Children of three and up like toys that copy housework, and parents look for one that keeps moving without their help. We need a small battery toy robot that carries a toy broom and dustpan, drives about the floor by itself, and gets away from walls and furniture unaided. It plays tunes and its eyes light up behind a dark face. The sweeping is pretend play. The child poses the head and arms, which must stay where they are put, and can pull the tools out of the hands and push them back. The body is white with turquoise accents.

The toy is used indoors on hard floors and short carpet, and will be twisted, pulled and leaned on. An adult changes the cells with a screwdriver, and the fasteners must stay with the toy or its cover.

The maker moulds plastic toys and assembles them by hand. Its presses run one colour at a time, and it has no welding equipment.

| Target or limit | Value |
|---|---|
| Volume | 100,000 a year |
| Height to the top of the head | 210 mm at most |
| Body without arms and tools | 135 mm wide, 125 mm deep at most |
| Mass with cells | 550 g at most |
| Speed on a hard floor | 0.15 m/s or more |
| After meeting a wall | under way again within 5 s |
| Payload | 20 g in each hand, held in any pose |
| Supply | 4.5 V from AA cells (IEC LR6, 14.5 by 50.5 mm) |
| Child's loads | 20 N on a fist, 1 N m twist on a hand, 1.5 N m twist on the head, 110 N on the crown |
| Standards | EN 71-1, EN IEC 62115 |
| Cost leaving the factory | 6 euros |

The designer's answer:

**What a child and a wall ask of it**

The grip is 64 mm from the shoulder's axis and 41.5 mm from the elbow. A push of 20 N on the fist therefore loads the shoulder's stop with 20 × 0.064 = 1.3 N m and the elbow's with 0.83 N m.

Holding a pose takes far less. A 20 g tool weighs 0.2 N, and its centre may lie 75 mm down the handle from the fist. That is 109 mm from the shoulder at worst, with the elbow bent, or 21 mN m, and the arm itself adds about 8.

The wall sets the drive's task: stop, turn, leave, and run straight again, at a cost of 6 euros for the whole toy.

**Getting off a wall with one motor**

Two driven wheels with a motor each, a bumper switch and a steering program would do it. They need a second motor and gear train, more wiring and a sensor. They were left out to save cost, though neither way is costed.

Instead, one motor drives a wheel in a round turret that can swivel without end. An upright shaft brings the power down to the axle through a pair of equal mitre gears. When the wheels are blocked, the gear on the axle walks round its mate and swings the turret until the toy can roll away.

A turret left free would also wander on open floor. A heart-shaped cam on its top, with a sprung roller, holds it straight and brings it home. The cam rises over 225° and falls over 135°, so the toy still pushes once the turret is past straight astern. It needs that to back off a wall on its right.

**Torque from motor to tyre**

A size 130 motor gives 0.6 mN m at 8,000 rpm. Three stages, 8 to 24 teeth and twice 10 to 40, reduce this by 48. At 60% efficiency the output shaft has 0.6 × 48 × 0.6 = 17 mN m at 167 rpm. On 22 mm tyres that is π × 0.022 × 167 / 60 = 0.19 m/s.

The wheels run 11.4 mm from the swivel, so at a wall the turret turns once for 1 + 11.4/11 = 2.04 turns of the shaft and feels 2.04 times its torque, or 35 mN m. At the notch the cam resists with 7.1 N × 5.9 mm × 38.6/225 = 7 mN m, and near its tip with about 11. Drag adds 3 to 6. The motor has ample torque, so the tyre's grip is the limit. One swivel takes 60 × 2.04 / 167 = 0.7 s.

**Cells low, gears above, boards on top**

4.5 V means three cells in series. Standing upright behind the gearbox, their middles would be about 38 mm up. Lying across the robot in a bay of the base they are at 20 mm. With 69 g of cells in 380 g, that lowers the centre of mass by 3 mm, and it hides the door.

The turret sits ahead of the cells, 15 mm in front of the shells' seam. Two free wheels stand 45 mm behind its axle and 92 mm apart. The gearbox floor closes the turret's well, and the main board stands on the gearbox roof. The two side pods cover the rear wheels and the switch.

**Shells that close on their joints**

Head and torso each split into a front and a back half. Left and right halves would run a seam through the face and chest. With the seam at the sides, it also passes through neck, ears and shoulders, so closing the shells traps those pieces without fasteners of their own. The screws that join the halves enter from the back.

Blow moulding would make a cheap hollow head, but not the bosses and bearing seats inside it. At 100,000 a year, injection-moulded ABS does both. Main walls are 1.9 mm and lesser ones 1.6, with 1° of draft on the skins and 0.6° on ribs.

One colour per shot makes the chest panel, ear discs, pod discs and tools separate turquoise pieces. With no welder, the fists and tools are cemented, and whatever must open is screwed.

**Joints that hold, and stops that take the abuse**

- **Shoulder:** needs 29 mN m. An acetal fork clicks into 24 notches on an acetal peg and should hold 80. A lug on the peg meets its stop with 1.3 / 0.012 = 108 N.
- **Elbow:** needs about 20 mN m. An O-ring of 1.5 mm cord in a 1.2 mm gap is squeezed by a fifth and should hold 60. The floor of the forearm's fork is both stops.
- **Wrist:** needs 0.2 × 75 = 15 mN m. A silicone cord pressed against the flange should hold 25. A lug takes the child's twist at its stop, with 1 / 0.0081 = 123 N.
- **Neck:** its axis is upright, so weight asks nothing. Two cords give friction. Two lugs share the twist, 1.5 / (2 × 0.015) = 50 N each.

Elbow links, forearm halves and fist halves serve both arms, which saves moulds. Of the arms' pieces, only the upper arm halves are handed.

A push on the crown runs through the cap and head shells to the neck block, 0.1 mm below the head, and on through torso and base to the rear wheels, and through gearbox and turret to the front ones.

**Gears, pins and contacts**

Gears, cam lever and roller are moulded in acetal, which runs well on steel. Axle, output shaft and wheel pins are cold-headed steel, knurled at their press fits. Only the shaft's clip groove is turned. The same headed pin carries the rear wheels and the cam lever. Tyres are a soft TPE of 40 Shore A, as a harder one would keep little grip at a wall when raised arms take weight off it. The visor is smoked polycarbonate over a black mask. Contacts are stamped phosphor bronze.

Motor, speaker, switch, screws, O-rings, silicone cord and the cam's tension spring are bought.

**Wires and a held motor**

A child may hold the driven wheel and the turret fast together. The motor then draws 4.5 V / 5.25 Ω = 0.86 A, so it has its own resettable fuse that trips at 0.6 A. A second fuse and a 3 A slide switch cover the whole supply. Both boards are still drawn bare, without fuses, sockets or lamps.

Four sockets of different families prevent wrong plugging. The eye leads rise through the hollow neck. No wire enters the turret or the arms, so they can turn freely. Spare loops in the head's and speaker's leads let the base come out while plugged in.

**Order of assembly and service**

The drive is built as a unit and screwed to the base with the board on top. The face is fitted out and the head closed round the neck. The arms are closed round their links and pegs. Panels go on the front shell, then pod discs, arms and head are laid in and the back shell closes over them. The leads are plugged in and the base goes in from below with four screws, then cells and door, and last the tools. For service the same four screws release the whole drive.

**Check against the brief**

- **Volume:** moulded, headed and stamped pieces suit 100,000 a year, but the hours of presses and hand assembly must still be worked out.
- **Height:** met, 190 mm of 210.
- **Body:** met, 119 mm of 135 over the pod discs and 110 mm of 125 deep.
- **Mass:** 380 g is the working figure. The pieces as drawn may add up to about 460 g. Both are within 550; to be weighed.
- **Speed:** 0.19 m/s by calculation; to be tested, also on half-spent cells and on carpet.
- **Leaving a wall in 5 s:** missed as drawn. With raised arms against the wall, weight comes off the driven tyre and little grip is left over the 10 to 13 mN m that notch and drag ask together, let alone the 14 to 17 near the tip. The tyres are therefore of a soft TPE, whose grip is still to be tested. If it falls short, the driven tyre must carry more weight. The toy may also stay with its right flank along a wall, or spin its tyre on a slippery floor. So before release the cam's tip must move, to a place found in trials with walls ahead and on either flank. The model still lacks this change.
- **Payload:** the holding torques are estimates with margin; to be tested.
- **Tools in and out:** a silicone cord in each fist grips the handle; the pull is to be tested.
- **Supply:** met for voltage, 3 × 1.5 = 4.5 V from three LR6 cells. At 14.5 mm each they and the ribbon fill 43.7 of the bay's 43.8 mm, so it must be widened.
- **Child's loads:** to be tested, the stops and the crown first.
- **Cell change:** met. The door needs a screwdriver and keeps its screws.
- **Tunes and eyes:** not shown; the sound and lamp circuits must be worked out.
- **Standards:** to be tested.
- **Cost:** not costed; pieces, moulds and assembly must be before release. One motor, no sensors, shared arm pieces and a shared pin serve it.

Two points stay open. A slope of about 3° can turn the toy away as a wall would, and so can carpet that drags by 5% of its weight. The lever spring must be stiffer, as far as grip allows. With its front wheels only 15 mm ahead of the seam, it tips onto the pods' noses on a slope of about 10° nose down, and right over at about 17°. The turret must move forward, but only as far as grip allows, as this takes weight off the driven tyre.

design.py (build123d, millimetres) builds the pieces and their assembly, and ends with product, the parts list, where each made piece names the folder of its shop programs. Its other words: bodies: what moves as one, the first standing still; joins: how the copies of a body hold; joints: a tree, each at 0 in the pose drawn; holds_by: the pair that keeps a setting, or hand, or load; stops: copies that meet at the end of a range; couples: gears, screws, belts and cables; followers: pushed along until they touch; rolls: how it runs on the floor; springs: their two ends; cables: drawn only; order: each copy with the way it comes from, and how far; show: about six seconds of the product at work; along: threaded on before the wire is fixed; pushed: stays until it is moved on; bends: pressed aside as the other moves; yearly: how many are made in a year; spec: the ratings, loads, sizes and flows of such a product; turn: leaves its place by turning; drives: what moves each axis; tools: tool points with their payload. Part 1 of 4:

FILE: design.py
"""Sweeping toy robot: bump-and-go drive, hand-posed arms and head, broom and dustpan."""

from functools import cache
from math import acos, atan, cos, degrees, hypot, pi, radians, sin, tan

from build123d import *


# The robot faces -y, its left is +x, and its shells meet in the plane y = 0.
FRONT, BACK = -1, 1
LEFT, RIGHT = 1, -1

# Mouldings
WALL, THIN_WALL = 1.9, 1.6
DRAFT, RIB_DRAFT = 1, 0.6
GAP = 0.15  # between mouldings that fit or run
LIP_INSET, LIP_HEIGHT = 1, 1.2  # half lap along the seams
BLEND = 1.5  # where ears and pods leave their bodies
ROOT_INSET = 0.5  # ribs and bosses are rooted this far under the skin
REACH = 75  # longer than any boss

# Bosses for 2.6 tapping screws
SCREW_D, PILOT_D, CLEAR_D = 2.6, 2.05, 2.9
VISOR_PILOT_D = 2.25  # wider in polycarbonate, which cracks round a tight screw
BOSS_D, WELL_D, WELL_BORE, WELL_FLOOR, NEST = 5.5, 8.4, 5.4, 1.6, 1

# Head: z, half width, depth in front, depth behind
HEAD_ROWS = [(112.3, 23, 15, 15), (112.8, 33, 24, 24), (119, 40, 30, 29), (134, 42.6, 35, 33), (160, 43.2, 36, 34),
             (173, 42.6, 33, 33), (183, 37.5, 27, 27), (188.4, 24, 17, 17), (189.7, 7, 5, 5)]
HEAD_FULL = (1, 0.8)  # how square the flank and the face are; 0.55 is an ellipse
HEAD_FLOOR = HEAD_ROWS[0][0] + WALL
HEAD_SCREWS = [(27, 178, -8), (28, 120.6, -8)]  # x, z, and the y at which boss and well meet
EAR_Z, EAR_R, EAR_X, EAR_EDGE, EAR_CONE, EAR_HOLE_R = 146, 24, 48.5, 3.5, 4, 13
EAR_DISC_R, EAR_DISC_RISE = 15.7, 2.1
CAP_W, CAP_DEPTH, CAP_R, CAP_H, CAP_LUG = 55, 34, 5, 3.9, (36, 2)
CAP_RIB = (1, 8, 4.2)  # thickness, spacing, depth in the middle
CAP_ROWS = [(-17, 187.7, 185.8), (0, 190, 187), (17, 187.7, 185.8)]  # y, and the height in the middle and at the ends
VISOR_OUTLINE = [(25, 170.6), (38.6, 160), (38.6, 138.7), (26, 126.2)]
VISOR_POSTS, VISOR_SEAT, VISOR_TEMPLE, BRACKET = [(18, 165.5), (18, 131.3)], -21, -23, 2
MASK_W, MASK_H, MASK_Z = 62, 42, 148.4
EYE_X, EYE_D, EYE_DEPTH, LAMP_D = 17, 16, 8, 5.6
EYE_BOARD, EYE_BOARD_Y, EYE_BOARD_SCREW_Z = (46, 26, 1.6), -7, 8.5
HOOK_W, HOOK_T, HOOK_LAP = 9, 1.3, 1.6  # hold the discs in their openings

# Neck
NECK_W, NECK_DEPTH, NECK_CORNER, NECK_Z = 46, 24, 5, (107.7, 112.2)
NECK_JOURNAL_D, NECK_FLANGE_D, NECK_FLANGE_T, NECK_BORE, FLANGE_T = 22, 27, 3.7, 18, 1.7
NECK_FLANGE_Z = HEAD_FLOOR + 0.35
NECK_KEY, NECK_KEY_FLANGE = (28, 13), (34, 17)
NECK_RIBS, NECK_RIB_H = [(18.3, 1.5), (12, 9), (4, 9)], 6  # x, and the y at which each starts
NECK_LUG_R, NECK_LUG_HALF, NECK_SWING = 16, 8, 30

# Friction pads of silicone cord. One lies along each handle; at neck and wrists they press end on, with 4 N each
PAD_D, PAD_L, PAD_SQUEEZE, PAD_POCKET = 3, 6, 1.2, (4.2, 2.9)  # the pocket pinches the cord one way, and lets it bulge the other
NECK_PAD_Z = NECK_FLANGE_Z + NECK_FLANGE_T - PAD_D / 2 - 0.1

# Torso: z, half width, depth in front, depth behind
TORSO_ROWS = [(11, 28, 28, 57), (11.4, 40, 35, 60.5), (21, 45.5, 41.5, 61.5), (38, 46, 48, 60), (55, 46, 46, 54),
              (67, 45, 39, 47), (80, 40, 30.5, 38), (101, 33, 17.5, 23), (106.6, 31, 15, 18), (107.5, 26, 12, 14)]
TORSO_FULL = {FRONT: (0.92, 0.86), BACK: (0.95, 0.95)}
# Pod: x, bottom, top, length in front, length behind
POD_ROWS = [(29.5, 12, 49, 34, 41), (30, 3.6, 56.5, 46, 53), (35, 2.4, 58.4, 48.5, 55), (46, 2.4, 58.4, 48.5, 55),
            (54, 3, 56, 46, 53), (56.8, 5, 53.8, 42, 49), (57.3, 7.5, 51.6, 37, 46)]
POD_FULL, POD_CROWN, POD_X = [(0.95, 0.85), (0.48, 0.48)], 0.24, POD_ROWS[-1][0]
DISC_Z, DISC_TOP, DISC_BOTTOM, DISC_FRONT, DISC_BACK = 18, 51.2, 8.5, 35, 45
DISC_RIM, DISC_RISE, DISC_LAP = 1.1, 0.9, 3.5
# Hooks of a pod disc: y and z on its edge, and whether the hook looks along the robot
DISC_HOOKS, DISC_HOOK_W = [(0, DISC_TOP, False), (0, DISC_BOTTOM, False), (26, DISC_BOTTOM, False), (DISC_BACK, 27, True), (-DISC_FRONT, 22, True)], 12
TORSO_SCREWS = [(37.9, 62, -15), (45, 34, -19)]
CHEST_OUTLINE = [(21.3, 106.3), (26.2, 102), (35.1, 55.8), (24, 45.8)]
# Corners of the chest panel's facets: x, y, z
CHEST_BROW, CHEST_KNEE = (19.5, -25, 100), (25, -46, 63.5)
CHEST_TOP, CHEST_HIP, CHEST_HEM = (21.3, -13.5, 106.6), (35.1, -39.3, 55.8), (24, -46.2, 45.8)
CHEST_BLEND, CHEST_SLOT = 7, (20, 0.7)
CHEST_UPPER_POST, CHEST_LOWER_POST = (18, 97, -11), (20, 53, -33)  # x, z, y of its foot
BRIDGE_Z = (36.6, 58)
APRON_OUTLINE = [(23.5, 45.3), (16.8, 11.2)]
APRON_PROFILE = [(-47, 46), (-47.2, 35), (-43, 22.7), (-43.6, 10)]  # y, z: top, belly, crease, foot of the bumper
APRON_POST = (12, 41)
SPEAKER_D, SPEAKER_T, SPEAKER_Y, SPEAKER_Z, CLAMP_X = 29, 5.5, 22, 80, 20.5
SPEAKER_PAD_D, SPEAKER_PAD_T, SPEAKER_PAD_FITTED = 12, 1.5, 1
CLAMP_Y = SPEAKER_Y - SPEAKER_T - SPEAKER_PAD_FITTED

# Arms. The shoulder's x runs outward along its axis, and the arm hangs along -z.
SHOULDER, SHOULDER_TILT = (39.7, 0, 91.3), 21.5
COLLAR_R, COLLAR_WALL, SLEEVE_R = 14.7, 2, 10.3
PEG_D, PEG_FLANGE_R, PEG_LUG_R, PEG_LUG_HALF, PEG_BORE = 18, 11, 13, 30, 11
PEG_FLANGE_X, PEG_HUB_X, PEG_HUB_R = (-4.8, -2.2), -14.2, 7.5
DETENTS, DETENT_DEPTH, DETENT_FLANK, DETENT_PRELOAD, NOSE_R = 24, 0.5, 30, 0.25, 1
SPRING_X, SPRING_T, LEAF_L, LEAF_LEAN, YOKE_T = (-14, -7), 1.55, 11, 10.5, 3.2
TAIL_X, SPRING_TAIL, YOKE_CORE = (-13.2, -7.8), (3, 19), (3, 1)  # the tail's thickness and end; the yoke's coring
TONGUE_T, TONGUE_W, ARM_SCREW_X = 3.9, 14, 8.9
DRUM_X, DRUM_R, DRUM_EDGE = (2.8, 14), 13.2, 4
MUSCLE, MUSCLE_AT, MUSCLE_EDGE, MUSCLE_END = (17.2, 23.6, 25.2), (10.2, 0, -4.2), 7.2, 10.8  # it ends that far above the elbow
ELBOW, ELBOW_SPLAY = (13, 0, -23), 8.5
LINK_T, LINK_HALF, LINK_NECK, LINK_HEAD = 9, 5.2, 3, 2.2
FOREARM_L, FORK_R, FOREARM_R, FOREARM_SCREW_Z = 29, 9, 13.8, -17.5
FORK_FLOOR = 2.6  # it is both stops of the elbow
CHEEK_X, PIVOT_NEST, PIVOT_FLOOR, PIVOT_ROOT = LINK_T / 2 + 0.1, 1.2, 1.2, 0.8
RING_CORD, RING_SEAT = 1.5, (7.9, 1.9)  # the elbow's O-ring, and its seat across and deep
FOREARM_PAD, PLAQUE = (14, -19, 11, 13), (6.5, 9, 0.5)  # its face, its middle, width, length; the plaque on it
CUFF, CUFF_BLEND = 2.2, 1  # the facet round the forearm's end
WRIST_D, WRIST_FLANGE_D, WRIST_FLANGE_T, WRIST_WALL, WRIST_LUG = 9, 13, 3.4, 2, (6.4, 10)
GRIP_Z, FIST_HALF, FIST_GROOVE = -12.5, 10.2, 0.3  # the groove runs round the seam
FIST_OUTLINE = [(-7.3, -1.2), (7.3, -1.2), (9.7, -5), (9.7, -18.5), (7, -22.2), (-4.8, -22.2), (-7.8, -19.4), (-6.8, -17),
                (0, -12.5), (-6.6, -11.4), (-9.7, -11), (-9.7, -5)]
FIST_PINS = [(-4.2, -5.6), (4.2, -5.6)]
GRIP_PLAY, GRIP_PAD_Z = 0.2, GRIP_Z - 5.4
SHOULDER_RANGE, ELBOW_RANGE, WRIST_RANGE = (-60, 120), (0, 90), (-90, 90)  # from hanging straight
POSE = {LEFT: (75, 10.5, 6, -30, 13.2), RIGHT: (105, 10.5, 3, -26, 29.6)}

# Tools: z runs up the handle, from the middle of its round top.
HANDLE_D = 9.3
PAN_COLLAR_D, PAN_COLLAR_Z, PAN_TOP, PAN_BOTTOM = 11.3, -56.4, -67.6, -83
PAN_HALF_W, PAN_BACK = (14.6, 17.6), (6.8, 9.2)  # at the top and at the bottom
PAN_FRONT, PAN_SHOULDER, PAN_FLOOR, PAN_EDGE = -34, -12, 4.5, 1.4
PAN_TOP_PIN_Z, PAN_TOP_SOCKET = -4, (2.4, 2.1)  # oval along the handle, for the halves' shrinkage
SCOOP_HALF_W, SCOOP_BACK, SCOOP_FLARE, SCOOP_EDGE = (9.2, 10.4), -6.4, 3.5, 0.6
PAN_RIM_CORES = [(-4, [(12, -81), (15.5, -81), (13.2, -72), (11.5, -72)]),  # y and outline
                 (-24, [(13, -80.7), (15.1, -80.7), (13.9, -76), (12.8, -76)])]
BROOM_SOCKET_D, BROOM_SOCKET_Z, BROOM_SOCKET_DEPTH, BROOM_BACK_Z = 12.6, -63, 7, -83
BROOM_BACK_ROWS = [(0, 45, 15.4), (2, 44, 15.2), (4.4, 40.5, 14.4), (6, 35, 13.2)]  # height, length, width
TUFT_PLATE = (38.6, 11, 4.2)
TUFTS, TUFT_PITCH, TUFT_ROWS, TUFT_D, TUFT_DEPTH, TUFT_L = 8, 4.5, 4, 2.8, 3, 21.6
TUFT_FLUTES, FLUTE_DEPTH = 6, 0.04

# Base
BASE_Z, SOLE_Z, DECK_Z, SEAT_Z, BASE_OPENING_Z = 11, 3.6, 29, 16, 21
BASE_OUTLINE = [(28.4, -28.5), (28.8, 0.2), (53, 0.2), (52.5, 44), (29.9, 44), (29.7, 54.6), (23.6, 54.6), (23.5, 56.4)]
BASE_SCREWS = {FRONT: (24.8, -24.3), BACK: (35.5, 39)}
BASE_BLOCK_T, GUSSET_T, CUP_D, CUP_FLOOR = 5.4, 1, 7.8, 2.6
CELL_D, CELL_L, CELL_PITCH, CELL_Z, BAY_Y = 14.3, 50.3, 14.5, 20, 29.6  # IEC LR6
BAY_HALF_L, BAY_HALF_W, BAY_RIM_Z, RISER_X = 26.35, 22, 14.4, 29.5
CONTACT_X, CONTACT_T, CONTACT_W, CONTACT_Z, CONTACT_TAG, CONTACT_EYE_D = 27.3, 0.4, 10, (12.7, 27.3), (3.4, 6), 1.2
PIP_D, PIP_H, PRONG_W, PRONG_SLIT, PRONG_Z, BARB = 3.8, 0.6, 0.8, 0.7, (15.5, 29.15, 30.8), 0.55  # z: root, barb, tip
CONTACT_SPRING_D, CONTACT_WIRE, CONTACT_SPRING_FREE = 4.8, 0.45, 7
DOOR_HALF_L, DOOR_Y, DOOR_T, DOOR_REBATE, DOOR_SCREW, DOOR_EAR_R = 28.5, (7.4, 52.9), 2.3, 1.5, (22.5, 1.2), 5
CAPTIVE_D, CAPTIVE_L, CAPTIVE_THREAD, CAPTIVE_WAIST, RETAINER = 2.5, 10, 3.2, 1.8, (5, 0.4, 2.1)  # outside, thickness, bore
NUT_FLATS, NUT_T, NUT_Z, NUT_BOSS_TOP, KEEPER_D = 5, 2, 17.2, 20.4, 4.7  # ISO 4032 M2.5
DOOR_TONGUE_X, DOOR_TONGUE, LEDGE_L, LEDGE_WALL_Z = 15, (12, 1.4, 1.2), 1.7, 17  # the tongue's width, reach, thickness
RIBBON_W, RIBBON_T, RIBBON_TAIL = 10, 0.12, 12
SWITCH_AT, SWITCH_RECESS = (-41.4, 10.5, 14.6), (18, 12, 2.5)
SWITCH_BODY, SWITCH_EARS, SWITCH_HOLES, SWITCH_KNOB, SWITCH_TRAVEL = (12.7, 6.6, 6.4), (22.8, 0.5), 19, (3, 10), 3
SMALL_SCREW_D, SMALL_PILOT_D, SMALL_BOSS_D = 2, 1.6, 4.4
REAR_WHEEL_AT, REAR_WHEEL_D, REAR_WHEEL_W, CHEEK_T, REAR_PIN_L = (46, 30, 10), 20, 6, 2, 11
WHEEL_BOX_L, WHEEL_BOX_T, HUB_PROUD = 21, 1.4, 0.3

# Drive
TURRET_Y, TURRET_R, TURRET_Z, WELL_R = -15, 20, (3.4, 6.3, 25), 21  # z: the dish's middle, its rim, the top
AXLE_Z, SHAFT_D, MITRE_SEAT_D, AXLE_D, HEAD_RIM, HEAD_T, OUTPUT_TOP = 11, 2, 2.5, 3.2, 0.6, 0.8, 58
PRESS_FIT, RUN_FIT = -0.05, 0.15  # of a hole on its shaft: tight in acetal, running
PRESS_D, KNURL_SEAT_D, PIN_SEAT_D, RUN_D = SHAFT_D + PRESS_FIT, 1.97, 2.05, SHAFT_D + RUN_FIT  # tight in acetal, tight in ABS, snug, running
TURRET_COLLAR_D, COLLAR_PLAY, WASHER, TURRET_SCREW_Y = 6, 0.3, (5, 0.3, 2.2), 12  # the washer's outside, thickness, bore
E_CLIP, GROOVE_D, TURRET_FLOAT, CLIP_FLOAT = (4, 0.4), 1.5, 0.3, 0.5  # DIN 6799, size 1.5
TYRE_D, TYRE_BORE, TYRE_BEAD, HUB_D, WHEEL_HUB_R, WHEEL_X, AXLE_RIB_X = 22, 17.7, 0.3, 18, 2.5, (9.1, 13.7), (7.1, 8.9)
# A sprung roller on a heart cam brings the turret back to straight ahead. Places are about the swivel.
CAM_TOP, CAM_CORE, ROLLER_D, ROLLER_Z = 28, ((-2.4, 3.4), 6.5), 7, (25.4, 27.9)  # the coring's middle and radius
CAM_RISE, CAM_TIP = 225, 1.5  # the swivel from notch to tip; how much of each flank the tip's rounding takes
LEVER_PIVOT, LEVER_L, LEVER_SWING, LEVER_R, LEVER_Z = (13.3, -12.2), 13.3, 38.6, 2.3, (28.3, 30.1)
HOOK_ARM, HOOK_POST_D, SPRING_ANCHOR, LEVER_W, LEVER_BOW = 6.3, 2.8, (7.4, 16.8), 4, 1.5
LEVER_SPRING_D, LEVER_WIRE, LEVER_SPRING_FREE, LEVER_RATE, LEVER_TENSION = 4.2, 0.6, 24, 0.98, 1.5  # it works from 29.7 to 33.9 long, with 7.1 to 11.2 N
ROLLER_PIN_L, TILT_STOPS, TILT_PLAY = 6, [(-15.5, 9), (-10.5, -14.5), (17.5, -4)], 0.7
MODULE, MOTOR_TEETH, CROWN_TEETH, PINION_TEETH, WHEEL_TEETH = 0.5, 8, 24, 10, 40
PRESSURE_ANGLE, ADDENDUM, DEDENDUM, SHIFT, BACKLASH, CENTRES = 20, 0.85, 1.2, 0.3, 0.05, 12.55
WHEEL_ADDENDUM = 1.05  # keeps a tooth in mesh when the pins' play opens the centres
MITRE_MODULE, MITRE_TEETH, MITRE_Z, MITRE_R = 0.7, 14, (3.2, 5.6, 6.9), 5.3  # z from the apex: face, back, hub
OUTPUT_AT = (0, TURRET_Y)
TRAIN_ANGLE = 145  # from the output to the second gear; the crown's pinion so stands 0.9 clear of the output gear
SECOND_AT = (CENTRES * cos(radians(TRAIN_ANGLE)), TURRET_Y + CENTRES * sin(radians(TRAIN_ANGLE)))
CROWN_AT = (0, 2 * SECOND_AT[1] - TURRET_Y)
# Each gear is turned so that teeth meet gaps
SECOND_CLOCK = TRAIN_ANGLE + 180 + (WHEEL_TEETH * TRAIN_ANGLE - 180) / PINION_TEETH
CROWN_CLOCK = -TRAIN_ANGLE + (WHEEL_TEETH * (180 - TRAIN_ANGLE - SECOND_CLOCK) - 180) / PINION_TEETH
MOTOR_CLOCK = (180 - CROWN_TEETH * (CROWN_CLOCK - 90)) / MOTOR_TEETH
GEARBOX_Z, MOTOR_Z, GEARBOX_ROOF, GEAR_ROOM_R = 33, 46.6, 54.2, 11
GEARBOX_FLOOR = GEARBOX_Z + THIN_WALL
CLIP_Z = GEARBOX_ROOF + THIN_WALL + CLIP_FLOAT
OUTPUT_GEAR_Z, SECOND_GEAR_Z, CROWN_GEAR_Z = (GEARBOX_FLOOR + TURRET_FLOAT, 35.7, 38.7), (34.7, 39.7, 41.9, 44.2), (39.4, 42.7, 43.9, 47.6)
CROWN_R, CROWN_TOOTH_H, MOTOR_PINION_L = (5.9, 6.9), 1, 5
MOTOR_Y, MOTOR_L, MOTOR_D, MOTOR_FLATS, MOTOR_SHAFT_L, MOTOR_BOSSES = CROWN_AT[1] + 14.1, 25, 20, 15, 9.5, (6, 10)  # size 130
GEAR_PIN_Z, GEAR_PIN_L = 31.8, 20
GEARBOX_SCREWS, GEARBOX_FEET, FOOT_Z = [(15.4, -18.5), (-14, -23.8), (-14.9, 31)], (19, 13), 36.5
GEARBOX_EARS, EAR_BAR = (24.8, -16), (6.4, 2.4)  # beside the turret, where the weight comes up

# Electrics
MAIN_BOARD, MAIN_BOARD_AT, MAIN_BOARD_SCREW_Y, BOARD_CORNER = (30, 40, 1.6), (0, -8, 62.4), 16.3, 2
# Sockets on the main board: x, y and pitch. No plug fits another's socket: JST XH, JST PH, Molex PicoBlade, JST ZH
SOCKETS = {"supply": (-9.4, 16.6, 2.5), "motor": (10, 16.3, 2), "speaker": (10, -15.5, 1.25), "eyes": (-10, -15.5, 1.5)}
VOLTS, EYE_PADS, EYE_PAD_PITCH, SPEAKER_TAG, TAG_L = 4.5, (9, 9), 3.6, (3, 9.5), 3
CLIP_X, CLIP_BORE, CLIP_T, CLIP_W = 6, 2, 0.8, 6
LOOP_AT, LOOP_R, LOOP_RISE = (9, -10, 76), 9, 2.5  # spare lead, to let the base come out while plugged in

UP = (Align.CENTER, Align.CENTER, Align.MIN)
CUT = Mode.SUBTRACT
DOWNWARD = Plane((0, 0, 0), x_dir=(1, 0, 0), z_dir=(0, 0, -1))


# ---------------------------------------------------------------- Helpers

def slope(angle):
    return tan(radians(angle))


def pair(x, other):
    return [(x, other), (-x, other)]


def facing(side, y):
    """A sketch plane across the robot at y, looking to the front or the back."""
    return Plane((0, y, 0), x_dir=(-side, 0, 0), z_dir=(0, side, 0))


def sideways(side, x, y, z):
    """A place whose z points to one side, and whose y points up."""
    return Plane((x, y, z), x_dir=(0, side, 0), z_dir=(side, 0, 0)).location


def round_boss(d, length, draft=RIB_DRAFT, mode=Mode.ADD):
    """A boss or a cored hole, d across where it starts; it widens by the draft."""
    Cone(d / 2, d / 2 + length * slope(draft), length, align=UP, mode=mode)


def square_boss(w, h, length, draft=RIB_DRAFT, mode=Mode.ADD):
    """A rib or a cored pocket, w by h where it starts; it widens by the draft."""
    grow = 2 * length * slope(draft)
    add(Solid.make_loft([Wire.make_rect(w, h), Wire.make_rect(w + grow, h + grow, Plane.XY.offset(length))], ruled=True), mode=mode)


def symmetric(half, radius=0, grow=0):
    """An outline from the corners of its +x half."""
    corners = [*half, *((-x, y) for x, y in reversed(half))]
    with BuildSketch() as outline:
        Polygon(*(corners if half[0][1] < half[-1][1] else corners[::-1]), align=None)
        if grow:
            offset(amount=grow, kind=Kind.INTERSECTION)
        if radius:
            fillet(outline.vertices(), radius + grow)
    return outline.sketch


def sector(radius, first, last):
    """A slice of a disc, anticlockwise from the first angle to the last."""
    with BuildSketch() as slice_:
        with BuildLine():
            arc = CenterArc((0, 0), radius, first, last - first)
            Polyline(arc @ 1, (0, 0), arc @ 0)
        make_face()
    return slice_.sketch


def beyond(side, y):
    """All that lies on the other side of y from a shell."""
    with BuildPart() as room:
        with Locations(facing(-side, y)):
            Box(400, 600, 150, align=UP)
    return room.part


def smoothed(rows, steps):
    """Rows along the smooth curve that the given rows steer."""
    ends = [rows[0], *(tuple((a + b) / 2 for a, b in zip(p, q)) for p, q in zip(rows[1:-2], rows[2:-1])), rows[-1]]
    curve = [tuple((1 - t) ** 2 * a + 2 * t * (1 - t) * b + t * t * c for a, b, c in zip(start, corner, end))
             for start, corner, end in zip(ends, rows[1:-1], ends[1:]) for t in (k / steps for k in range(steps))]
    return [*curve, rows[-1]]


def half_body(rows, side, wall, full, crown=0.5, upright=True, past=2, steps=6):
    """The front or back half of a sculpted body, lofted through rows (station, from, to, front, back), with draft away
    from the seam, which it overlaps. Stations are heights if upright, else x. With a wall, the room inside it."""
    first, last = rows[0][0], rows[-1][0]
    low, high = min(row[1] for row in rows), max(row[2] for row in rows)

    def point(station, across, depth):
        lean = 2 * depth * slope(DRAFT)
        station -= lean * (station - (first + last) / 2) / (last - first)
        across -= lean * (across - (low + high) / 2) / (high - low)
        return (across, side * depth, station) if upright else (station, side * depth, across)

    sections = []
    for station, start, end, front, back in smoothed(rows, steps):
        station += wall * (first + last - 2 * station) / (last - first)
        start, end, depth = start + wall, end - wall, (front if side == FRONT else back) - wall
        middle = start + crown * (end - start)
        quarters = [Edge.make_bezier(point(station, edge, -past), point(station, edge, flank * depth),
                                     point(station, middle + face * (edge - middle), depth), point(station, middle, depth))
                    for edge, (flank, face) in zip((start, end), full)]
        sections.append(Wire([*quarters, Edge.make_line(point(station, start, -past), point(station, end, -past))]))
    return Solid.make_loft(sections)


def blended(side, body, swellings):
    """A half body and a swelling on each flank, blended where they meet."""
    with BuildPart() as whole:
        add(body)
        add(swellings)
        add(beyond(side, -side), mode=CUT)
        creases = [edge for edge in new_edges(body, swellings, combined=whole.part) if side * edge.center().Y > 0]
        fillet(ShapeList(creases).sort_by(SortBy.LENGTH)[-2:], BLEND)
    return whole.part


def centred(rows):
    return [(z, -half, half, front, back) for z, half, front, back in rows]


def seam_face(body):
    """Where a half body crosses the seam."""
    return (body - beyond(FRONT, 0)).faces().filter_by(Plane.XZ).sort_by(Axis.Y)[-1]


def seam_lap(skin, side):
    """The front shell's lip, or the back shell's rebate for it."""
    if side == FRONT:
        extrude(seam_face(skin(FRONT, LIP_INSET)), LIP_HEIGHT, dir=(0, 1, 0))
    else:
        extrude(seam_face(skin(FRONT, LIP_INSET - 0.1)), LIP_HEIGHT + 0.2, dir=(0, 1, 0), mode=CUT)


@cache
def within(skin, side):
    """Where a shell's ribs and bosses may reach: into its wall, and across the seam."""
    return skin(side, ROOT_INSET) + beyond(side, 0.3 * side)


def screw_bosses(side, y, places, pilot=PILOT_D):
    """Cored bosses that run from y out to the wall."""
    with Locations(facing(side, y)), Locations(*places):
        round_boss(BOSS_D, REACH / 2)
        round_boss(pilot, REACH / 2, -0.5, CUT)


def well_bores(screws, grow=0):
    """The bores through which the screws go in from the back."""
    with BuildPart() as bores:
        for x, z, y in screws:
            with Locations(facing(BACK, y + WELL_FLOOR - grow)), Locations(*pair(x, z)):
                round_boss(WELL_BORE + 2 * grow, REACH)
    return bores.part


def screw_wells(screws, nest=NEST):
    """The back shell's tubes; each has a nest for the boss that it meets."""
    for x, z, y in screws:
        with Locations(facing(BACK, y - nest)), Locations(*pair(x, z)):
            round_boss(WELL_D, REACH)
            Cylinder(CLEAR_D / 2, nest + 2 * WELL_FLOOR, align=UP, mode=CUT)
            if nest:
                Cone(BOSS_D / 2 + 0.35, BOSS_D / 2 + 0.1, nest, align=UP, mode=CUT)


def window(outline, y, grow=0, radius=2):
    """A panel's outline, from y forward, with draft."""
    with BuildPart() as prism:
        with BuildSketch(facing(FRONT, y)):
            add(symmetric(outline, radius, grow))
        extrude(amount=REACH / 1.5, taper=-RIB_DRAFT)
    return prism.part


def pad_holder(radius, length):
    """On a plane through a flange's axis: a block that runs out to the wall, with a pocket for a friction pad."""
    with Locations((0, 0, radius + 0.25)):
        square_boss(PAD_POCKET[0] + 2.6, PAD_POCKET[1] + 2.6, length)
        square_boss(PAD_POCKET[0] + 0.1, PAD_POCKET[1] + 0.1, PAD_L - PAD_SQUEEZE - 0.25, -RIB_DRAFT, CUT)


# ---------------------------------------------------------------- Head

@cache
def head_skin(side, wall=0):
    return half_body(centred(HEAD_ROWS), side, wall, [HEAD_FULL] * 2)


def ears(wall=0):
    """Both ear housings; with a wall, the room inside them."""
    radius, face, root = EAR_R - wall, EAR_X - wall, 34 - wall
    with BuildPart() as housings:
        with BuildSketch(Plane.XY.offset(EAR_Z)) as profile:
            Polygon((root, 0), (face + EAR_HOLE_R * slope(EAR_CONE), 0), (face - (radius - EAR_HOLE_R) * slope(EAR_CONE), radius - 0.3),
                    (root, radius + 0.3), align=None)
            fillet(profile.vertices().sort_by(Axis.X)[-2], EAR_EDGE - wall)
        revolve(axis=Axis((0, 0, EAR_Z), (1, 0, 0)))
        mirror(about=Plane.YZ)
    return housings.part


def cap_plan(grow=0):
    with BuildSketch() as plan:
        add(symmetric([(CAP_W / 2 - 0.2, -CAP_DEPTH / 2), (CAP_W / 2, 0), (CAP_W / 2 - 0.2, CAP_DEPTH / 2)], grow=grow))
        fillet([v for v in plan.vertices() if abs(v.Y) > 1], CAP_R + grow)
    return plan.sketch


def head_openings():
    """For the cap, the ear discs and the neck; all lie across the seam."""
    with BuildPart() as openings:
        with BuildSketch(Plane.XY.offset(HEAD_SCREWS[0][1] + WELL_D / 2)):
            add(cap_plan(GAP))
        extrude(amount=12)
        with Locations((0, 0, EAR_Z)):
            Cylinder(EAR_HOLE_R, 2 * EAR_X + 6, rotation=(0, 90, 0))
        with Locations((0, 0, HEAD_FLOOR)):
            Cylinder(NECK_JOURNAL_D / 2 + GAP, 8)
    return openings.part


def visor_window():
    return window(VISOR_OUTLINE, VISOR_SEAT, GAP)


def head_shell(side):
    with BuildPart() as fittings:
        # Ribs that the neck's lugs meet at both ends of the head's turn
        with Locations(facing(side, 5)), Locations(*pair(12, HEAD_FLOOR + 1.7)):
            square_boss(2.6, 4, REACH / 2)
        with BuildSketch(Plane.XY.offset(HEAD_FLOOR - 2)):
            Circle(NECK_FLANGE_D / 2 + 0.3)
            with PolarLocations(0, 2):
                add(sector(NECK_LUG_R + 0.5, -NECK_SWING - NECK_LUG_HALF, NECK_SWING + NECK_LUG_HALF))
        extrude(amount=8, mode=CUT)
        with Locations(facing(side, 0)), Locations((0, NECK_PAD_Z)):
            pad_holder(NECK_FLANGE_D / 2, REACH / 3)
        if side == FRONT:
            for x, z, y in HEAD_SCREWS:
                screw_bosses(FRONT, y, pair(x, z))
            # Brackets for the visor's posts
            for x, z in VISOR_POSTS:
                with Locations(facing(FRONT, VISOR_SEAT + BRACKET)), Locations(*pair(x, z + (1.5 if z > MASK_Z else -1.5))):
                    square_boss(8, 11, REACH / 2)
                    with Locations((0, -1.5 if z > MASK_Z else 1.5)):
                        Cylinder(CLEAR_D / 2, 3 * BRACKET, mode=CUT)
        else:
            screw_wells(HEAD_SCREWS)
        add(within(head_skin, side), mode=Mode.INTERSECT)
    with BuildPart() as shell:
        add(blended(side, head_skin(side), ears() if side == FRONT else ears().mirror(Plane.XZ)))
        add(beyond(side, 0), mode=CUT)
        seam_lap(head_skin, side)
        add(head_skin(side, WALL), mode=CUT)
        add(ears(WALL), mode=CUT)
        add(head_openings(), mode=CUT)
        add(fittings.part)
        add(visor_window() if side == FRONT else well_bores(HEAD_SCREWS), mode=CUT)
    return shell.part


def make_head_front():
    return head_shell(FRONT)


def make_head_back():
    return head_shell(BACK)


def cap_dome(drop=0):
    """All that lies under the cap's top, or so far under it."""
    half, foot = CAP_W / 2, EAR_Z + EAR_R
    with BuildPart() as dome:
        for y, middle, ends in CAP_ROWS:
            with BuildSketch(facing(FRONT, 1.2 * y)):
                with BuildLine():
                    sag = 0.44 * (CAP_ROWS[1][1] - middle) + drop
                    edge = ends - sag - 0.44 * (middle - ends)
                    arc = ThreePointArc((-1.2 * half, edge), (0, middle - sag), (1.2 * half, edge))
                    Polyline(arc @ 1, (1.2 * half, foot), (-1.2 * half, foot), arc @ 0)
                make_face()
        loft()
    return dome.part


def make_head_cap():
    well_x, well_z, _ = HEAD_SCREWS[0]
    lid = Plane.XY.offset(well_z + WELL_D / 2 + 0.5)
    with BuildPart() as lugs:
        # They reach under both shells
        with Locations(lid):
            Box(CAP_LUG[0], CAP_DEPTH + 2 * CAP_LUG[1], 20, align=UP)
        add(cap_dome(WALL + 0.9), mode=Mode.INTERSECT)
    with BuildPart() as hollow:
        extrude(lid * cap_plan(-THIN_WALL), 10, taper=DRAFT)
        add(cap_dome(THIN_WALL), mode=Mode.INTERSECT)
    with BuildPart() as ribs:
        with Locations((0, 0, CAP_ROWS[1][1] - CAP_RIB[2] - THIN_WALL)), GridLocations(0, CAP_RIB[1], 1, 2):
            square_boss(CAP_W - 2 * THIN_WALL + 0.6, CAP_RIB[0], 8)
        add(cap_dome(ROOT_INSET), mode=Mode.INTERSECT)
    with BuildPart() as cap:
        extrude(lid * cap_plan(0.05), 10, taper=DRAFT)
        add(cap_dome(), mode=Mode.INTERSECT)
        add(lugs.part)
        add(cap_dome(CAP_H), mode=CUT)
        add(hollow.part, mode=CUT)
        add(ribs.part)
        # Feet that stand on the upper screw wells
        with Locations((0, 2, well_z + WELL_D / 2 + 0.2)), GridLocations(2 * well_x - 0.8, 0, 2, 1):
            square_boss(1.4, 10, 2.6)
    return cap.part


def make_visor():
    with BuildPart() as posts:
        for place in VISOR_POSTS:
            screw_bosses(FRONT, VISOR_SEAT, pair(*place), VISOR_PILOT_D)
        add(head_skin(FRONT, ROOT_INSET), mode=Mode.INTERSECT)
    with BuildPart() as visor:
        add(window(VISOR_OUTLINE, VISOR_TEMPLE))
        add(head_skin(FRONT), mode=Mode.INTERSECT)
        add(head_skin(FRONT, WALL), mode=CUT)
        add(posts.part)
    return visor.part


MASK_Y = VISOR_SEAT + BRACKET


def make_light_mask():
    """A black plate behind the visor, with a funnel for each eye."""
    with BuildPart() as mask:
        with BuildSketch(facing(BACK, MASK_Y)):
            with Locations((0, MASK_Z)):
                RectangleRounded(MASK_W, MASK_H, 7)
            with Locations(*(spot for place in VISOR_POSTS for spot in pair(*place))):
                Circle(CLEAR_D / 2, mode=CUT)
        extrude(amount=THIN_WALL)
        with Locations(facing(BACK, MASK_Y)), Locations(*pair(EYE_X, MASK_Z)):
            Cone(EYE_D / 2 + THIN_WALL, LAMP_D / 2 + THIN_WALL, EYE_DEPTH, align=UP)
            Cone(EYE_D / 2, LAMP_D / 2, EYE_DEPTH, align=UP, mode=CUT)
        with Locations(facing(FRONT, EYE_BOARD_Y)), Locations((0, MASK_Z)), GridLocations(0, 2 * EYE_BOARD_SCREW_Z, 1, 2):
            round_boss(BOSS_D, EYE_BOARD_Y - MASK_Y - 1)
            round_boss(PILOT_D, EYE_BOARD_Y - MASK_Y - THIN_WALL, -0.5, CUT)
    return mask.part


def make_ear_disc():
    """z points outward from the ear's face."""
    spigot = EAR_HOLE_R - GAP
    with BuildPart() as disc:
        with BuildSketch(Plane.XZ):
            with BuildLine():
                Polyline((0, 0.3), (spigot - HOOK_T, 0), (spigot - HOOK_T, -WALL), (spigot, -WALL), (spigot, 0.05),
                         (EAR_DISC_R, 0.05), (EAR_DISC_R, 0.9))
                edge = TangentArc((EAR_DISC_R, 0.9), (EAR_DISC_R - 0.6, 1.5), tangent=(0, 1))
                TangentArc((0, EAR_DISC_RISE), edge @ 1, tangent=(1, 0))
                Line((0, EAR_DISC_RISE), (0, 0.3))
            make_face()
        revolve(axis=Axis.Z)
        # Hooks
        for z, radius, height in ((-WALL, spigot, 0.3), (-WALL - 0.3, EAR_HOLE_R + HOOK_LAP, HOOK_T)):
            with BuildSketch(Plane.XY.offset(z)):
                Circle(radius)
                Circle(spigot - HOOK_T, mode=CUT)
                Rectangle(HOOK_W, 2 * EAR_R, mode=Mode.INTERSECT)
            extrude(amount=-height)
    return disc.part


TORSO_CEILING = TORSO_ROWS[-1][0] - WALL


def keyed(size, grow=0):
    """The neck's key: an oblong with draft on both sides of the seam."""
    w, depth = size[0] / 2, size[1] / 2
    return symmetric([(w - depth * slope(DRAFT), -depth), (w, 0), (w - depth * slope(DRAFT), depth)], grow=grow)


def make_neck():
    key_flange_z = TORSO_CEILING - 0.3
    with BuildPart() as neck:
        with BuildSketch(facing(FRONT, 0)):
            with Locations((0, sum(NECK_Z) / 2)):
                Rectangle(NECK_W, NECK_Z[1] - NECK_Z[0])
        extrude(amount=NECK_DEPTH / 2, taper=DRAFT, both=True)
        chamfer([e for e in neck.edges() if abs(e.center().Y) > NECK_DEPTH / 2 - 0.1 and abs(e.center().X) > 1], NECK_CORNER)
        # Key and flange in the torso
        with BuildSketch(Plane.XY.offset(key_flange_z)):
            add(keyed(NECK_KEY))
        extrude(amount=NECK_Z[0] + 0.5 - key_flange_z)
        with BuildSketch(facing(FRONT, 0)):
            with Locations((0, key_flange_z - FLANGE_T / 2 + 0.05)):
                Rectangle(NECK_KEY_FLANGE[0], FLANGE_T + 0.1)
        extrude(amount=NECK_KEY_FLANGE[1] / 2, taper=RIB_DRAFT, both=True)
        # Journal, flange and stop lugs in the head
        with BuildSketch(Plane.XZ):
            Polygon((0, NECK_Z[1] - 1), (NECK_JOURNAL_D / 2, NECK_Z[1] - 1), (NECK_JOURNAL_D / 2, NECK_FLANGE_Z - 0.04),
                    (NECK_FLANGE_D / 2, NECK_FLANGE_Z + 0.1), (NECK_FLANGE_D / 2, NECK_FLANGE_Z + NECK_FLANGE_T),
                    (0, NECK_FLANGE_Z + NECK_FLANGE_T + 0.7), align=None)
        revolve(axis=Axis.Z)
        with BuildSketch(Plane.XY.offset(NECK_FLANGE_Z + 0.2)):
            with PolarLocations(0, 2):
                add(sector(NECK_LUG_R, -NECK_LUG_HALF, NECK_LUG_HALF))
        extrude(amount=NECK_FLANGE_T - 0.9)
        # Way for the eye leads
        with Locations((0, 0, NECK_Z[0] + 2)):
            round_boss(NECK_BORE, 12, DRAFT, CUT)
        with Locations(Plane((0, 0, NECK_Z[0] + 2), x_dir=(1, 0, 0), z_dir=(0, 0, -1))):
            square_boss(NECK_KEY[0] - 2 * WALL - 0.4, NECK_KEY[1] - 2 * WALL - 0.4, 10, DRAFT, CUT)
    return neck.part


# ---------------------------------------------------------------- Torso

def pods(side, wall=0):
    with BuildPart() as both:
        add(half_body(POD_ROWS, side, wall, POD_FULL, POD_CROWN, upright=False, past=2.5, steps=8))
        mirror(about=Plane.YZ)
    return both.part


def trunk(side, wall=0):
    return half_body(centred(TORSO_ROWS), side, wall, [TORSO_FULL[side]] * 2)


@cache
def torso_skin(side, wall):
    return pods(side, wall) + trunk(side, wall)


def shoulder_frame(hand):
    """The right arm's frames are the left arm's turned half round, so that +y is its front."""
    return Rot(0, 0, 90 - 90 * hand) * Pos(*SHOULDER) * Rot(0, -SHOULDER_TILT, 0)


def both_shoulders(left):
    left = shoulder_frame(LEFT) * left
    return [left, left.mirror(Plane.YZ)]


def collars():
    with BuildPart() as collar:
        with BuildSketch() as profile:
            Polygon((-7, 0), (0.5, 0), (-0.3, COLLAR_R), (-7, COLLAR_R), align=None)
            fillet(profile.vertices().sort_by(Axis.X)[-2], 0.6)
        revolve(axis=Axis.X)
    return both_shoulders(collar.part)


def shoulder_seats(side):
    """The journal's hole, and the room in which the peg's flange and lug turn."""
    past_lip = 10 if side == FRONT else 0
    with BuildPart() as floor:
        with BuildSketch():
            Polygon((-9, 0), (-COLLAR_WALL + 0.4, 0), (-COLLAR_WALL - 0.2, COLLAR_R - 1), (-9, COLLAR_R - 1), align=None)
        revolve(axis=Axis.X)
    with BuildPart() as seat:
        with BuildSketch(Plane.YZ.offset(-8)):
            Circle(PEG_FLANGE_R + 0.3)
            add(sector(PEG_LUG_R + 0.3, 180 - SHOULDER_RANGE[1] - PEG_LUG_HALF, 180 - SHOULDER_RANGE[0] + PEG_LUG_HALF + past_lip))
        extrude(amount=8)
        add(floor.part, mode=Mode.INTERSECT)
        Cylinder(PEG_D / 2 + GAP, 6, rotation=(0, 90, 0))
    return both_shoulders(seat.part)


def disc_outline(inset=0):
    """In y and z: an arch with a flat foot."""
    with BuildSketch() as outline:
        for length, align in ((DISC_FRONT, Align.MAX), (DISC_BACK, Align.MIN)):
            with BuildSketch(mode=Mode.PRIVATE) as half:
                with Locations((0, DISC_Z)):
                    Ellipse(length - inset, DISC_TOP - DISC_Z - inset)
                Rectangle(100, 200, align=(align, Align.CENTER), mode=Mode.INTERSECT)
            add(half.sketch)
        foot = DISC_BOTTOM + inset
        Polygon((-60, -30), (60, -30), (60, foot + 60 * slope(DRAFT)), (0, foot), (-60, foot + 60 * slope(DRAFT)), align=None, mode=CUT)
    return outline.sketch


def base_plan(grow=0):
    with BuildSketch() as plan:
        add(symmetric(BASE_OUTLINE, grow=grow))
        with Locations((0, TURRET_Y)):
            Circle(WELL_R + THIN_WALL + 0.3 + grow)
    return plan.sketch


def torso_openings():
    """For the base, the pod discs and the neck; all lie across the seam."""
    with BuildPart() as openings:
        with BuildSketch(Plane.YZ.offset(POD_X - 4)):
            add(disc_outline(DISC_LAP))
        extrude(amount=6)
        mirror(about=Plane.YZ)
        extrude(base_plan(0.2), BASE_OPENING_Z)
        with BuildSketch(Plane.XY.offset(TORSO_CEILING - 1)):
            add(keyed(NECK_KEY, GAP))
        extrude(amount=5)
    return openings.part


def panel_windows():
    """For the chest panel and the apron, down to the brackets and the bridge that carry them."""
    with BuildPart() as depth:
        with BuildSketch(Plane.YZ):
            Polygon((-70, 0), (CHEST_LOWER_POST[2], 0), (CHEST_LOWER_POST[2], BRIDGE_Z[1] + 1), (CHEST_UPPER_POST[2], BRIDGE_Z[1] + 7),
                    (CHEST_UPPER_POST[2], 120), (-70, 120), align=None)
        extrude(amount=60, both=True)
    with BuildPart() as windows:
        add(window(CHEST_OUTLINE, CHEST_UPPER_POST[2] + 1, GAP))
        add(window([(APRON_OUTLINE[0][0] + 0.2, APRON_OUTLINE[0][1] + 1), (APRON_OUTLINE[1][0] - 0.6, APRON_OUTLINE[1][1] - 3)], CHEST_LOWER_POST[2] + 1, GAP, 0))
        add(depth.part, mode=Mode.INTERSECT)
    return windows.part


def base_blocks(side):
    """Blocks for the base's screws, each with a gusset up the wall."""
    x, y = BASE_SCREWS[side]
    with Locations(facing(side, y - side * BOSS_D / 2)), Locations(*pair(x, SEAT_Z + BASE_BLOCK_T / 2 + 0.07)):
        square_boss(BOSS_D, BASE_BLOCK_T, REACH / 3)
    for foot in pair(x, SEAT_Z + BASE_BLOCK_T - 1):
        sections = []
        for run in (0, REACH / 3):
            with BuildSketch(facing(side, y + side * PILOT_D).offset(run)) as section, Locations(foot):
                Rectangle(GUSSET_T + 2 * run * slope(RIB_DRAFT), 1 + run, align=(Align.CENTER, Align.MIN))
            sections.append(section.sketch)
        loft(sections)
    with Locations((0, 0, SEAT_Z - 1)), Locations(*pair(x, y)):
        Cylinder(PILOT_D / 2, BASE_BLOCK_T + 2, align=UP, mode=CUT)


def torso_shell(side, fittings, cuts):
    with BuildPart() as shell:
        add(blended(side, trunk(side), pods(side)))
        add(collars())
        add(beyond(side, 0), mode=CUT)
        seam_lap(torso_skin, side)
        add(torso_skin(side, WALL), mode=CUT)
        add(shoulder_seats(side), mode=CUT)
        add(torso_openings(), mode=CUT)
        add(fittings & within(torso_skin, side))
        add(cuts, mode=CUT)
    return shell.part


def make_torso_front():
    (upper_x, upper_z, upper_y), (lower_x, lower_z, lower_y) = CHEST_UPPER_POST, CHEST_LOWER_POST
    with BuildPart() as rims:
        add(window(CHEST_OUTLINE, upper_y + 2 * BRACKET, WALL))
        add(window([(APRON_OUTLINE[0][0] + 0.8, APRON_OUTLINE[0][1] + 4), APRON_OUTLINE[1]], lower_y + 2 * BRACKET, WALL, 0))
    with BuildPart() as fittings:
        # Brackets and a bridge behind the panels
        with Locations(facing(FRONT, upper_y + BRACKET)), Locations(*pair(upper_x + 5, upper_z + 4)):
            square_boss(19, 17, REACH / 3)
        with Locations(facing(FRONT, lower_y + BRACKET)), Locations((0, sum(BRIDGE_Z) / 2)):
            square_boss(80, BRIDGE_Z[1] - BRIDGE_Z[0], REACH / 3)
        add(rims.part, mode=Mode.INTERSECT)
        with Locations(facing(FRONT, upper_y)), Locations(*pair(upper_x, upper_z)):
            Cylinder(CLEAR_D / 2, 3 * BRACKET, mode=CUT)
        with Locations(facing(FRONT, lower_y)), Locations(*pair(lower_x, lower_z), *pair(*APRON_POST)):
            Cylinder(CLEAR_D / 2, 3 * BRACKET, mode=CUT)
        for x, z, y in TORSO_SCREWS:
            screw_bosses(FRONT, y, pair(x, z))
        base_blocks(FRONT)
    return torso_shell(FRONT, fittings.part, panel_windows())


CHEST_SCREW = (*CHEST_UPPER_POST[:2], CHEST_UPPER_POST[2] + BRACKET)

def make_torso_back():
    with BuildPart() as socket:
        # A detent spring's tail wedges in this taper until its yoke meets the rim
        with Locations(Plane((sum(TAIL_X) / 2, LEAF_L + YOKE_T, 0), x_dir=(1, 0, 0), z_dir=(0, 1, 0))):
            square_boss(TAIL_X[1] - TAIL_X[0] + 2.7, SPRING_TAIL[0] + 2.7, REACH / 3)
            square_boss(TAIL_X[1] - TAIL_X[0] + 0.02, SPRING_TAIL[0] + 0.02, REACH / 3, -RIB_DRAFT, CUT)
    with BuildPart() as fittings:
        screw_wells(TORSO_SCREWS)
        screw_wells([CHEST_SCREW], nest=0)
        base_blocks(BACK)
        add(both_shoulders(socket.part))
        # Ribs round the neck's flange carry a push on the head into the wall
        for x, y in NECK_RIBS:
            with Locations(facing(BACK, y)), Locations(*pair(x, TORSO_CEILING + 1 - NECK_RIB_H / 2)):
                square_boss(GUSSET_T, NECK_RIB_H, REACH / 3)
        # The speaker's seat and its clamp's bosses
        with Locations(facing(BACK, SPEAKER_Y - 2)), Locations((0, SPEAKER_Z)):
            round_boss(SPEAKER_D + 2.8, REACH / 2)
            round_boss(SPEAKER_D - 1.6, REACH / 2, -RIB_DRAFT, CUT)
            Cone(SPEAKER_D / 2 + 0.35, SPEAKER_D / 2 + 0.1, 2, align=UP, mode=CUT)
        screw_bosses(BACK, CLAMP_Y, pair(CLAMP_X, SPEAKER_Z))
    with BuildPart() as holes:
        add(well_bores([*TORSO_SCREWS, CHEST_SCREW]))
        # Grille
        with Locations(facing(BACK, SPEAKER_Y)), Locations((0, SPEAKER_Z)):
            for radius, count in ((0, 1), (4.8, 6), (9.6, 12)):
                with PolarLocations(radius, count):
                    Cylinder(1.1, REACH / 2, align=UP)
    return torso_shell(BACK, fittings.part, holes.part)


def disc_hook_place(y, z, lengthwise):
    """On the disc's edge, looking outward along +y, and level with the drafted pod there."""
    turn = (-90 if y > 0 else 90) if lengthwise else (0 if z > DISC_Z else 180)
    far = abs(y) + (0 if lengthwise else DISC_HOOK_W / 2)
    return Pos(y, z, -far * slope(DRAFT)) * Rot(0, 0, turn)


def make_pod_disc(hand):
    """x runs to the robot's back, y up, z outward from the pod's face; the right disc is the left one's mirror."""
    spigot, drop = DISC_LAP + GAP, 60 * slope(DRAFT)
    with BuildPart() as disc:
        with BuildSketch(Plane.XY.offset(-1)):
            add(disc_outline())
        extrude(amount=1 + DISC_RIM)
        with BuildSketch(Plane.XY.offset(DISC_RIM)):
            add(disc_outline(2.4))
        extrude(amount=DISC_RISE)
        # Its rim lies on the drafted pod; at top and bottom its rear is flat, to let the back shell's seam slide under
        for low, high, rear in ((0, DISC_BOTTOM + DISC_LAP + 0.9, 0), (0, 60, 0.15 - drop), (DISC_TOP - DISC_LAP - 1.7, 60, 0)):
            with BuildSketch(Plane.XZ.offset(-low)):
                Polygon((-60, -2), (60, -2), (60, 0.05 + rear), (8, 0.05), (0, 0.05), (-60, 0.05 - drop), align=None)
            extrude(amount=low - high, mode=CUT)
        # The rim is level over the hooks at both ends, for the mould's slides
        for hook in DISC_HOOKS:
            if hook[2]:
                with Locations(disc_hook_place(*hook) * Pos(0, 0, 0.4)):
                    Box(DISC_HOOK_W + 2.4, 30, 2, align=(Align.CENTER, Align.CENTER, Align.MAX), mode=CUT)
        # Spigot, and hooks on it; the shells' walls slide in behind them
        with BuildSketch(Plane.XY.offset(0.6)):
            add(disc_outline(spigot))
        extrude(amount=-0.6 - WALL)
        for hook in DISC_HOOKS:
            place = disc_hook_place(*hook)
            lip_z = place.position.Z - WALL - GAP
            for inset, top, bottom in ((spigot, -WALL, lip_z), (DISC_LAP - HOOK_LAP, lip_z, lip_z - HOOK_T)):
                with BuildSketch(Plane.XY.offset(top)):
                    add(disc_outline(inset))
                    with Locations(Pos(0, 0, -place.position.Z) * place):
                        Rectangle(DISC_HOOK_W, 30, mode=Mode.INTERSECT)
                extrude(amount=bottom - top)
        for z in (0.4, -5):
            with BuildSketch(Plane.XY.offset(z)):
                add(disc_outline(spigot + HOOK_T + (z + WALL) * slope(DRAFT)))
        loft(ruled=True, mode=CUT)
        if hand == RIGHT:
            mirror(about=Plane.YZ, mode=Mode.REPLACE)
    return disc.part


def make_left_pod_disc():
    return make_pod_disc(LEFT)


def make_right_pod_disc():
    return make_pod_disc(RIGHT)


@cache
def chest_skin(wall=0):
    """The chest's facets, with blended creases."""
    def other(point):
        return -point[0], point[1], point[2]

    facets = [(CHEST_BROW, other(CHEST_BROW), CHEST_KNEE), (CHEST_TOP, other(CHEST_TOP), CHEST_BROW), (CHEST_KNEE, other(CHEST_KNEE), CHEST_HEM),
              (CHEST_BROW, CHEST_KNEE, CHEST_HIP), (CHEST_KNEE, CHEST_HEM, CHEST_HIP)]
    facets += [tuple(other(point) for point in facet) for facet in facets[3:]]
    with BuildPart() as chest:
        with Locations((0, -10, 75)):
            Box(110, 90, 90)
        for a, b, c in facets:
            outward = (Vector(b) - Vector(a)).cross(Vector(c) - Vector(a)).normalized()
            outward *= -1 if outward.Y > 0 else 1
            split(bisect_by=Plane(a, z_dir=outward).offset(-CHEST_BLEND), keep=Keep.BOTTOM)
        offset(amount=CHEST_BLEND - wall, kind=Kind.ARC)
    return chest.part


def make_chest_panel():
    with BuildPart() as posts:
        for x, z, y in (CHEST_UPPER_POST, CHEST_LOWER_POST):
            screw_bosses(FRONT, y, pair(x, z))
        add(chest_skin(ROOT_INSET), mode=Mode.INTERSECT)
    with BuildPart() as panel:
        add(window(CHEST_OUTLINE, CHEST_UPPER_POST[2] - 0.2))
        add(chest_skin(), mode=Mode.INTERSECT)
        add(chest_skin(WALL), mode=CUT)
        add(posts.part)
        with Locations(facing(FRONT, 0)), Locations((0, CHEST_OUTLINE[0][1])):
            square_boss(CHEST_SLOT[0], 2 * CHEST_SLOT[1] + 0.5, 25, -RIB_DRAFT, CUT)
    return panel.part


def apron_skin(wall=0):
    """The lower front panel, which runs out into the bumper."""
    top, belly, crease, foot = [(y + wall, z) for y, z in APRON_PROFILE]
    back = CHEST_LOWER_POST[2] + wall / 2
    with BuildPart() as side_view:
        with BuildSketch(Plane.YZ):
            with BuildLine():
                ThreePointArc(top, belly, crease)
                Polyline(crease, foot, (0, foot[1]), (0, top[1]), top)
            make_face()
        extrude(amount=40, both=True)
    with BuildPart() as apron:
        with BuildSketch(facing(FRONT, back)):
            add(symmetric(APRON_OUTLINE, 0.8) if not wall else symmetric(APRON_OUTLINE, grow=-wall))
        extrude(amount=20, taper=RIB_DRAFT)
        add(side_view.part, mode=Mode.INTERSECT)
    return apron.part


def make_apron():
    with BuildPart() as posts:
        screw_bosses(FRONT, CHEST_LOWER_POST[2], pair(*APRON_POST))
        add(apron_skin(ROOT_INSET), mode=Mode.INTERSECT)
    with BuildPart() as apron:
        add(apron_skin())
        add(apron_skin(THIN_WALL), mode=CUT)
        add(posts.part)
        # Room for the turret's well
        with Locations((0, TURRET_Y, 0)):
            Cylinder(WELL_R + THIN_WALL + 0.6, SEAT_Z, align=UP, mode=CUT)
    return apron.part


def make_speaker_clamp():
    """A bar across the speaker's magnet."""
    with BuildPart() as clamp:
        with BuildSketch():
            SlotCenterToCenter(2 * CLAMP_X, 8)
            Circle(8)
            with Locations(*pair(CLAMP_X, 0)):
                Circle(CLEAR_D / 2, mode=CUT)
        extrude(amount=2)
    return clamp.part


# ---------------------------------------------------------------- Arms

def make_shoulder_peg():
    """Along x, clocked as the arm hangs."""
    journal_end = DRUM_X[0] + WALL
    with BuildPart() as peg:
        with BuildSketch():
            Polygon((PEG_HUB_X, PEG_BORE / 2 + 0.2), (journal_end - 2, PEG_BORE / 2), (journal_end - 2, 0), (journal_end, 0),
                    (journal_end, PEG_D / 2 - 0.4), (journal_end - 0.4, PEG_D / 2 - 0.04), (PEG_FLANGE_X[1], PEG_D / 2 + 0.04),
                    (PEG_FLANGE_X[1], PEG_FLANGE_R), (PEG_FLANGE_X[0], PEG_FLANGE_R), (PEG_FLANGE_X[0], PEG_HUB_R + 0.03),
                    (PEG_HUB_X + 0.4, PEG_HUB_R - 0.07), (PEG_HUB_X, PEG_HUB_R - 0.4), align=None)
        revolve(axis=Axis.X)
        with BuildSketch(Plane.YZ.offset(PEG_FLANGE_X[0])):
            add(sector(PEG_LUG_R, 180 - PEG_LUG_HALF, 180 + PEG_LUG_HALF))
            Circle(PEG_FLANGE_R - 1, mode=CUT)
        extrude(amount=PEG_FLANGE_X[1] - PEG_FLANGE_X[0])
        # Detent notches, tapered as the hub is; both ends of the swing fall on one
        with BuildPart(mode=Mode.PRIVATE) as notch:
            with BuildSketch(Plane.YZ.offset(PEG_FLANGE_X[0])):
                with Locations((0, PEG_HUB_R + 0.05 - DETENT_DEPTH)):
                    Polygon((0, 0), (0.95, 0.95 * slope(DETENT_FLANK)), (0, 2), (-0.95, 0.95 * slope(DETENT_FLANK)), align=None)
            extrude(amount=PEG_FLANGE_X[0] - PEG_HUB_X + 1, dir=(-1, 0, -slope(RIB_DRAFT)))
        add([notch.part.rotate(Axis.X, 360 * k / DETENTS) for k in range(DETENTS)], mode=CUT)
        with Locations(Plane.YZ.offset(journal_end)):
            square_boss(TONGUE_T + 0.08, TONGUE_W, 7, -RIB_DRAFT)
        with Locations((ARM_SCREW_X, 0, 0)):
            Cylinder(CLEAR_D / 2, 6, rotation=(90, 0, 0), mode=CUT)
    return peg.part


def make_detent_spring():
    """A fork, drawn as moulded, whose two noses click into opposite notches of the peg, at 80 mN m either way. Each leaf leans so
    that the drag on its nose bends it neither in nor out. The tail points along +y, into a socket; its heel stands just clear
    of the peg, which so keeps it in."""
    nose_z = PEG_HUB_R - DETENT_DEPTH + NOSE_R / cos(radians(DETENT_FLANK)) - DETENT_PRELOAD
    leaf_z, heel = nose_z + 0.62, PEG_HUB_R + 2 * GAP
    root_z = leaf_z - LEAF_L * slope(LEAF_LEAN)
    with BuildPart() as spring:
        with BuildSketch(Plane.YZ.offset(SPRING_X[0])) as fork:
            with Locations(Pos(-0.3, leaf_z + 0.3 * slope(LEAF_LEAN)) * Rot(0, 0, -LEAF_LEAN)):
                Rectangle(LEAF_L + 1.5, SPRING_T, align=(Align.MIN, Align.CENTER))
            with Locations((0, nose_z)):
                Circle(NOSE_R)
            with Locations((LEAF_L, 0)):
                Rectangle(YOKE_T, root_z + SPRING_T / 2 + 0.1, align=(Align.MIN, Align.MIN))
            with Locations((LEAF_L + YOKE_T / 2, (root_z + SPRING_TAIL[0] / 2) / 2 - 0.3)):
                SlotOverall(*YOKE_CORE, rotation=90, mode=CUT)
            mirror(about=Plane.XZ)
            fillet([v for v in fork.sketch_local.vertices() if abs(v.X - LEAF_L) < 0.01 and 1 < abs(v.Y) < root_z], 0.8)
        extrude(amount=SPRING_X[1] - SPRING_X[0])
        with BuildSketch(Plane.YZ.offset(TAIL_X[0])) as tail:
            with Locations((heel, 0)):
                Rectangle(SPRING_TAIL[1] - heel, SPRING_TAIL[0], align=(Align.MIN, Align.CENTER))
            chamfer(tail.vertices().group_by(Axis.X)[-1], 0.6)
        extrude(amount=TAIL_X[1] - TAIL_X[0])
    return spring.part


ELBOW_FRAME = Pos(*ELBOW) * Rot(0, -ELBOW_SPLAY, 0)


@cache
def upper_arm_skin(wall=0):
    """A drum on the shoulder's axis, and a muscle that runs down to the link."""
    inner, outer, radius, end = DRUM_X[0] + wall, DRUM_X[1] - wall, DRUM_R - wall, MUSCLE_END + wall
    with BuildPart() as muscle:
        with BuildSketch(Plane(MUSCLE_AT, x_dir=(1, 0, 0), z_dir=(0, -1, 0))):
            RectangleRounded(MUSCLE[0] - 2 * wall, MUSCLE[2] - 2 * wall, MUSCLE_EDGE + 0.5 - wall)
        extrude(amount=MUSCLE[1] / 2 - wall, taper=DRAFT, both=True)
        fillet([edge for edge in muscle.edges() if abs(edge.center().Y) > MUSCLE[1] / 2 - wall - 0.1], MUSCLE_EDGE - wall)
    with BuildPart() as bounds:
        with BuildSketch():
            Polygon((inner - 0.5, 0), (30, 0), (30, 30), (inner + 1.1, 30), align=None)
        revolve(axis=Axis.X)
        with BuildSketch(Plane(ELBOW_FRAME * Plane.YZ.location)):
            # The end is bevelled to let the forearm bend
            Polygon((-26, -20), (26, -20), (26, end + 9), (6, end + 0.1), (0, end), (-6, end + 0.1), (-26, end + 9), align=None)
        extrude(amount=40, both=True, mode=CUT)
    with BuildPart() as arm:
        with BuildSketch() as profile:
            Polygon((0, 0), (outer + 0.7, 0), (outer, radius), (0, radius), align=None)
            fillet(profile.vertices().group_by(Axis.Y)[-1].sort_by(Axis.X)[-1], DRUM_EDGE - wall)
        revolve(axis=Axis.X)
        add(muscle.part)
        add(bounds.part, mode=Mode.INTERSECT)
    return arm.part
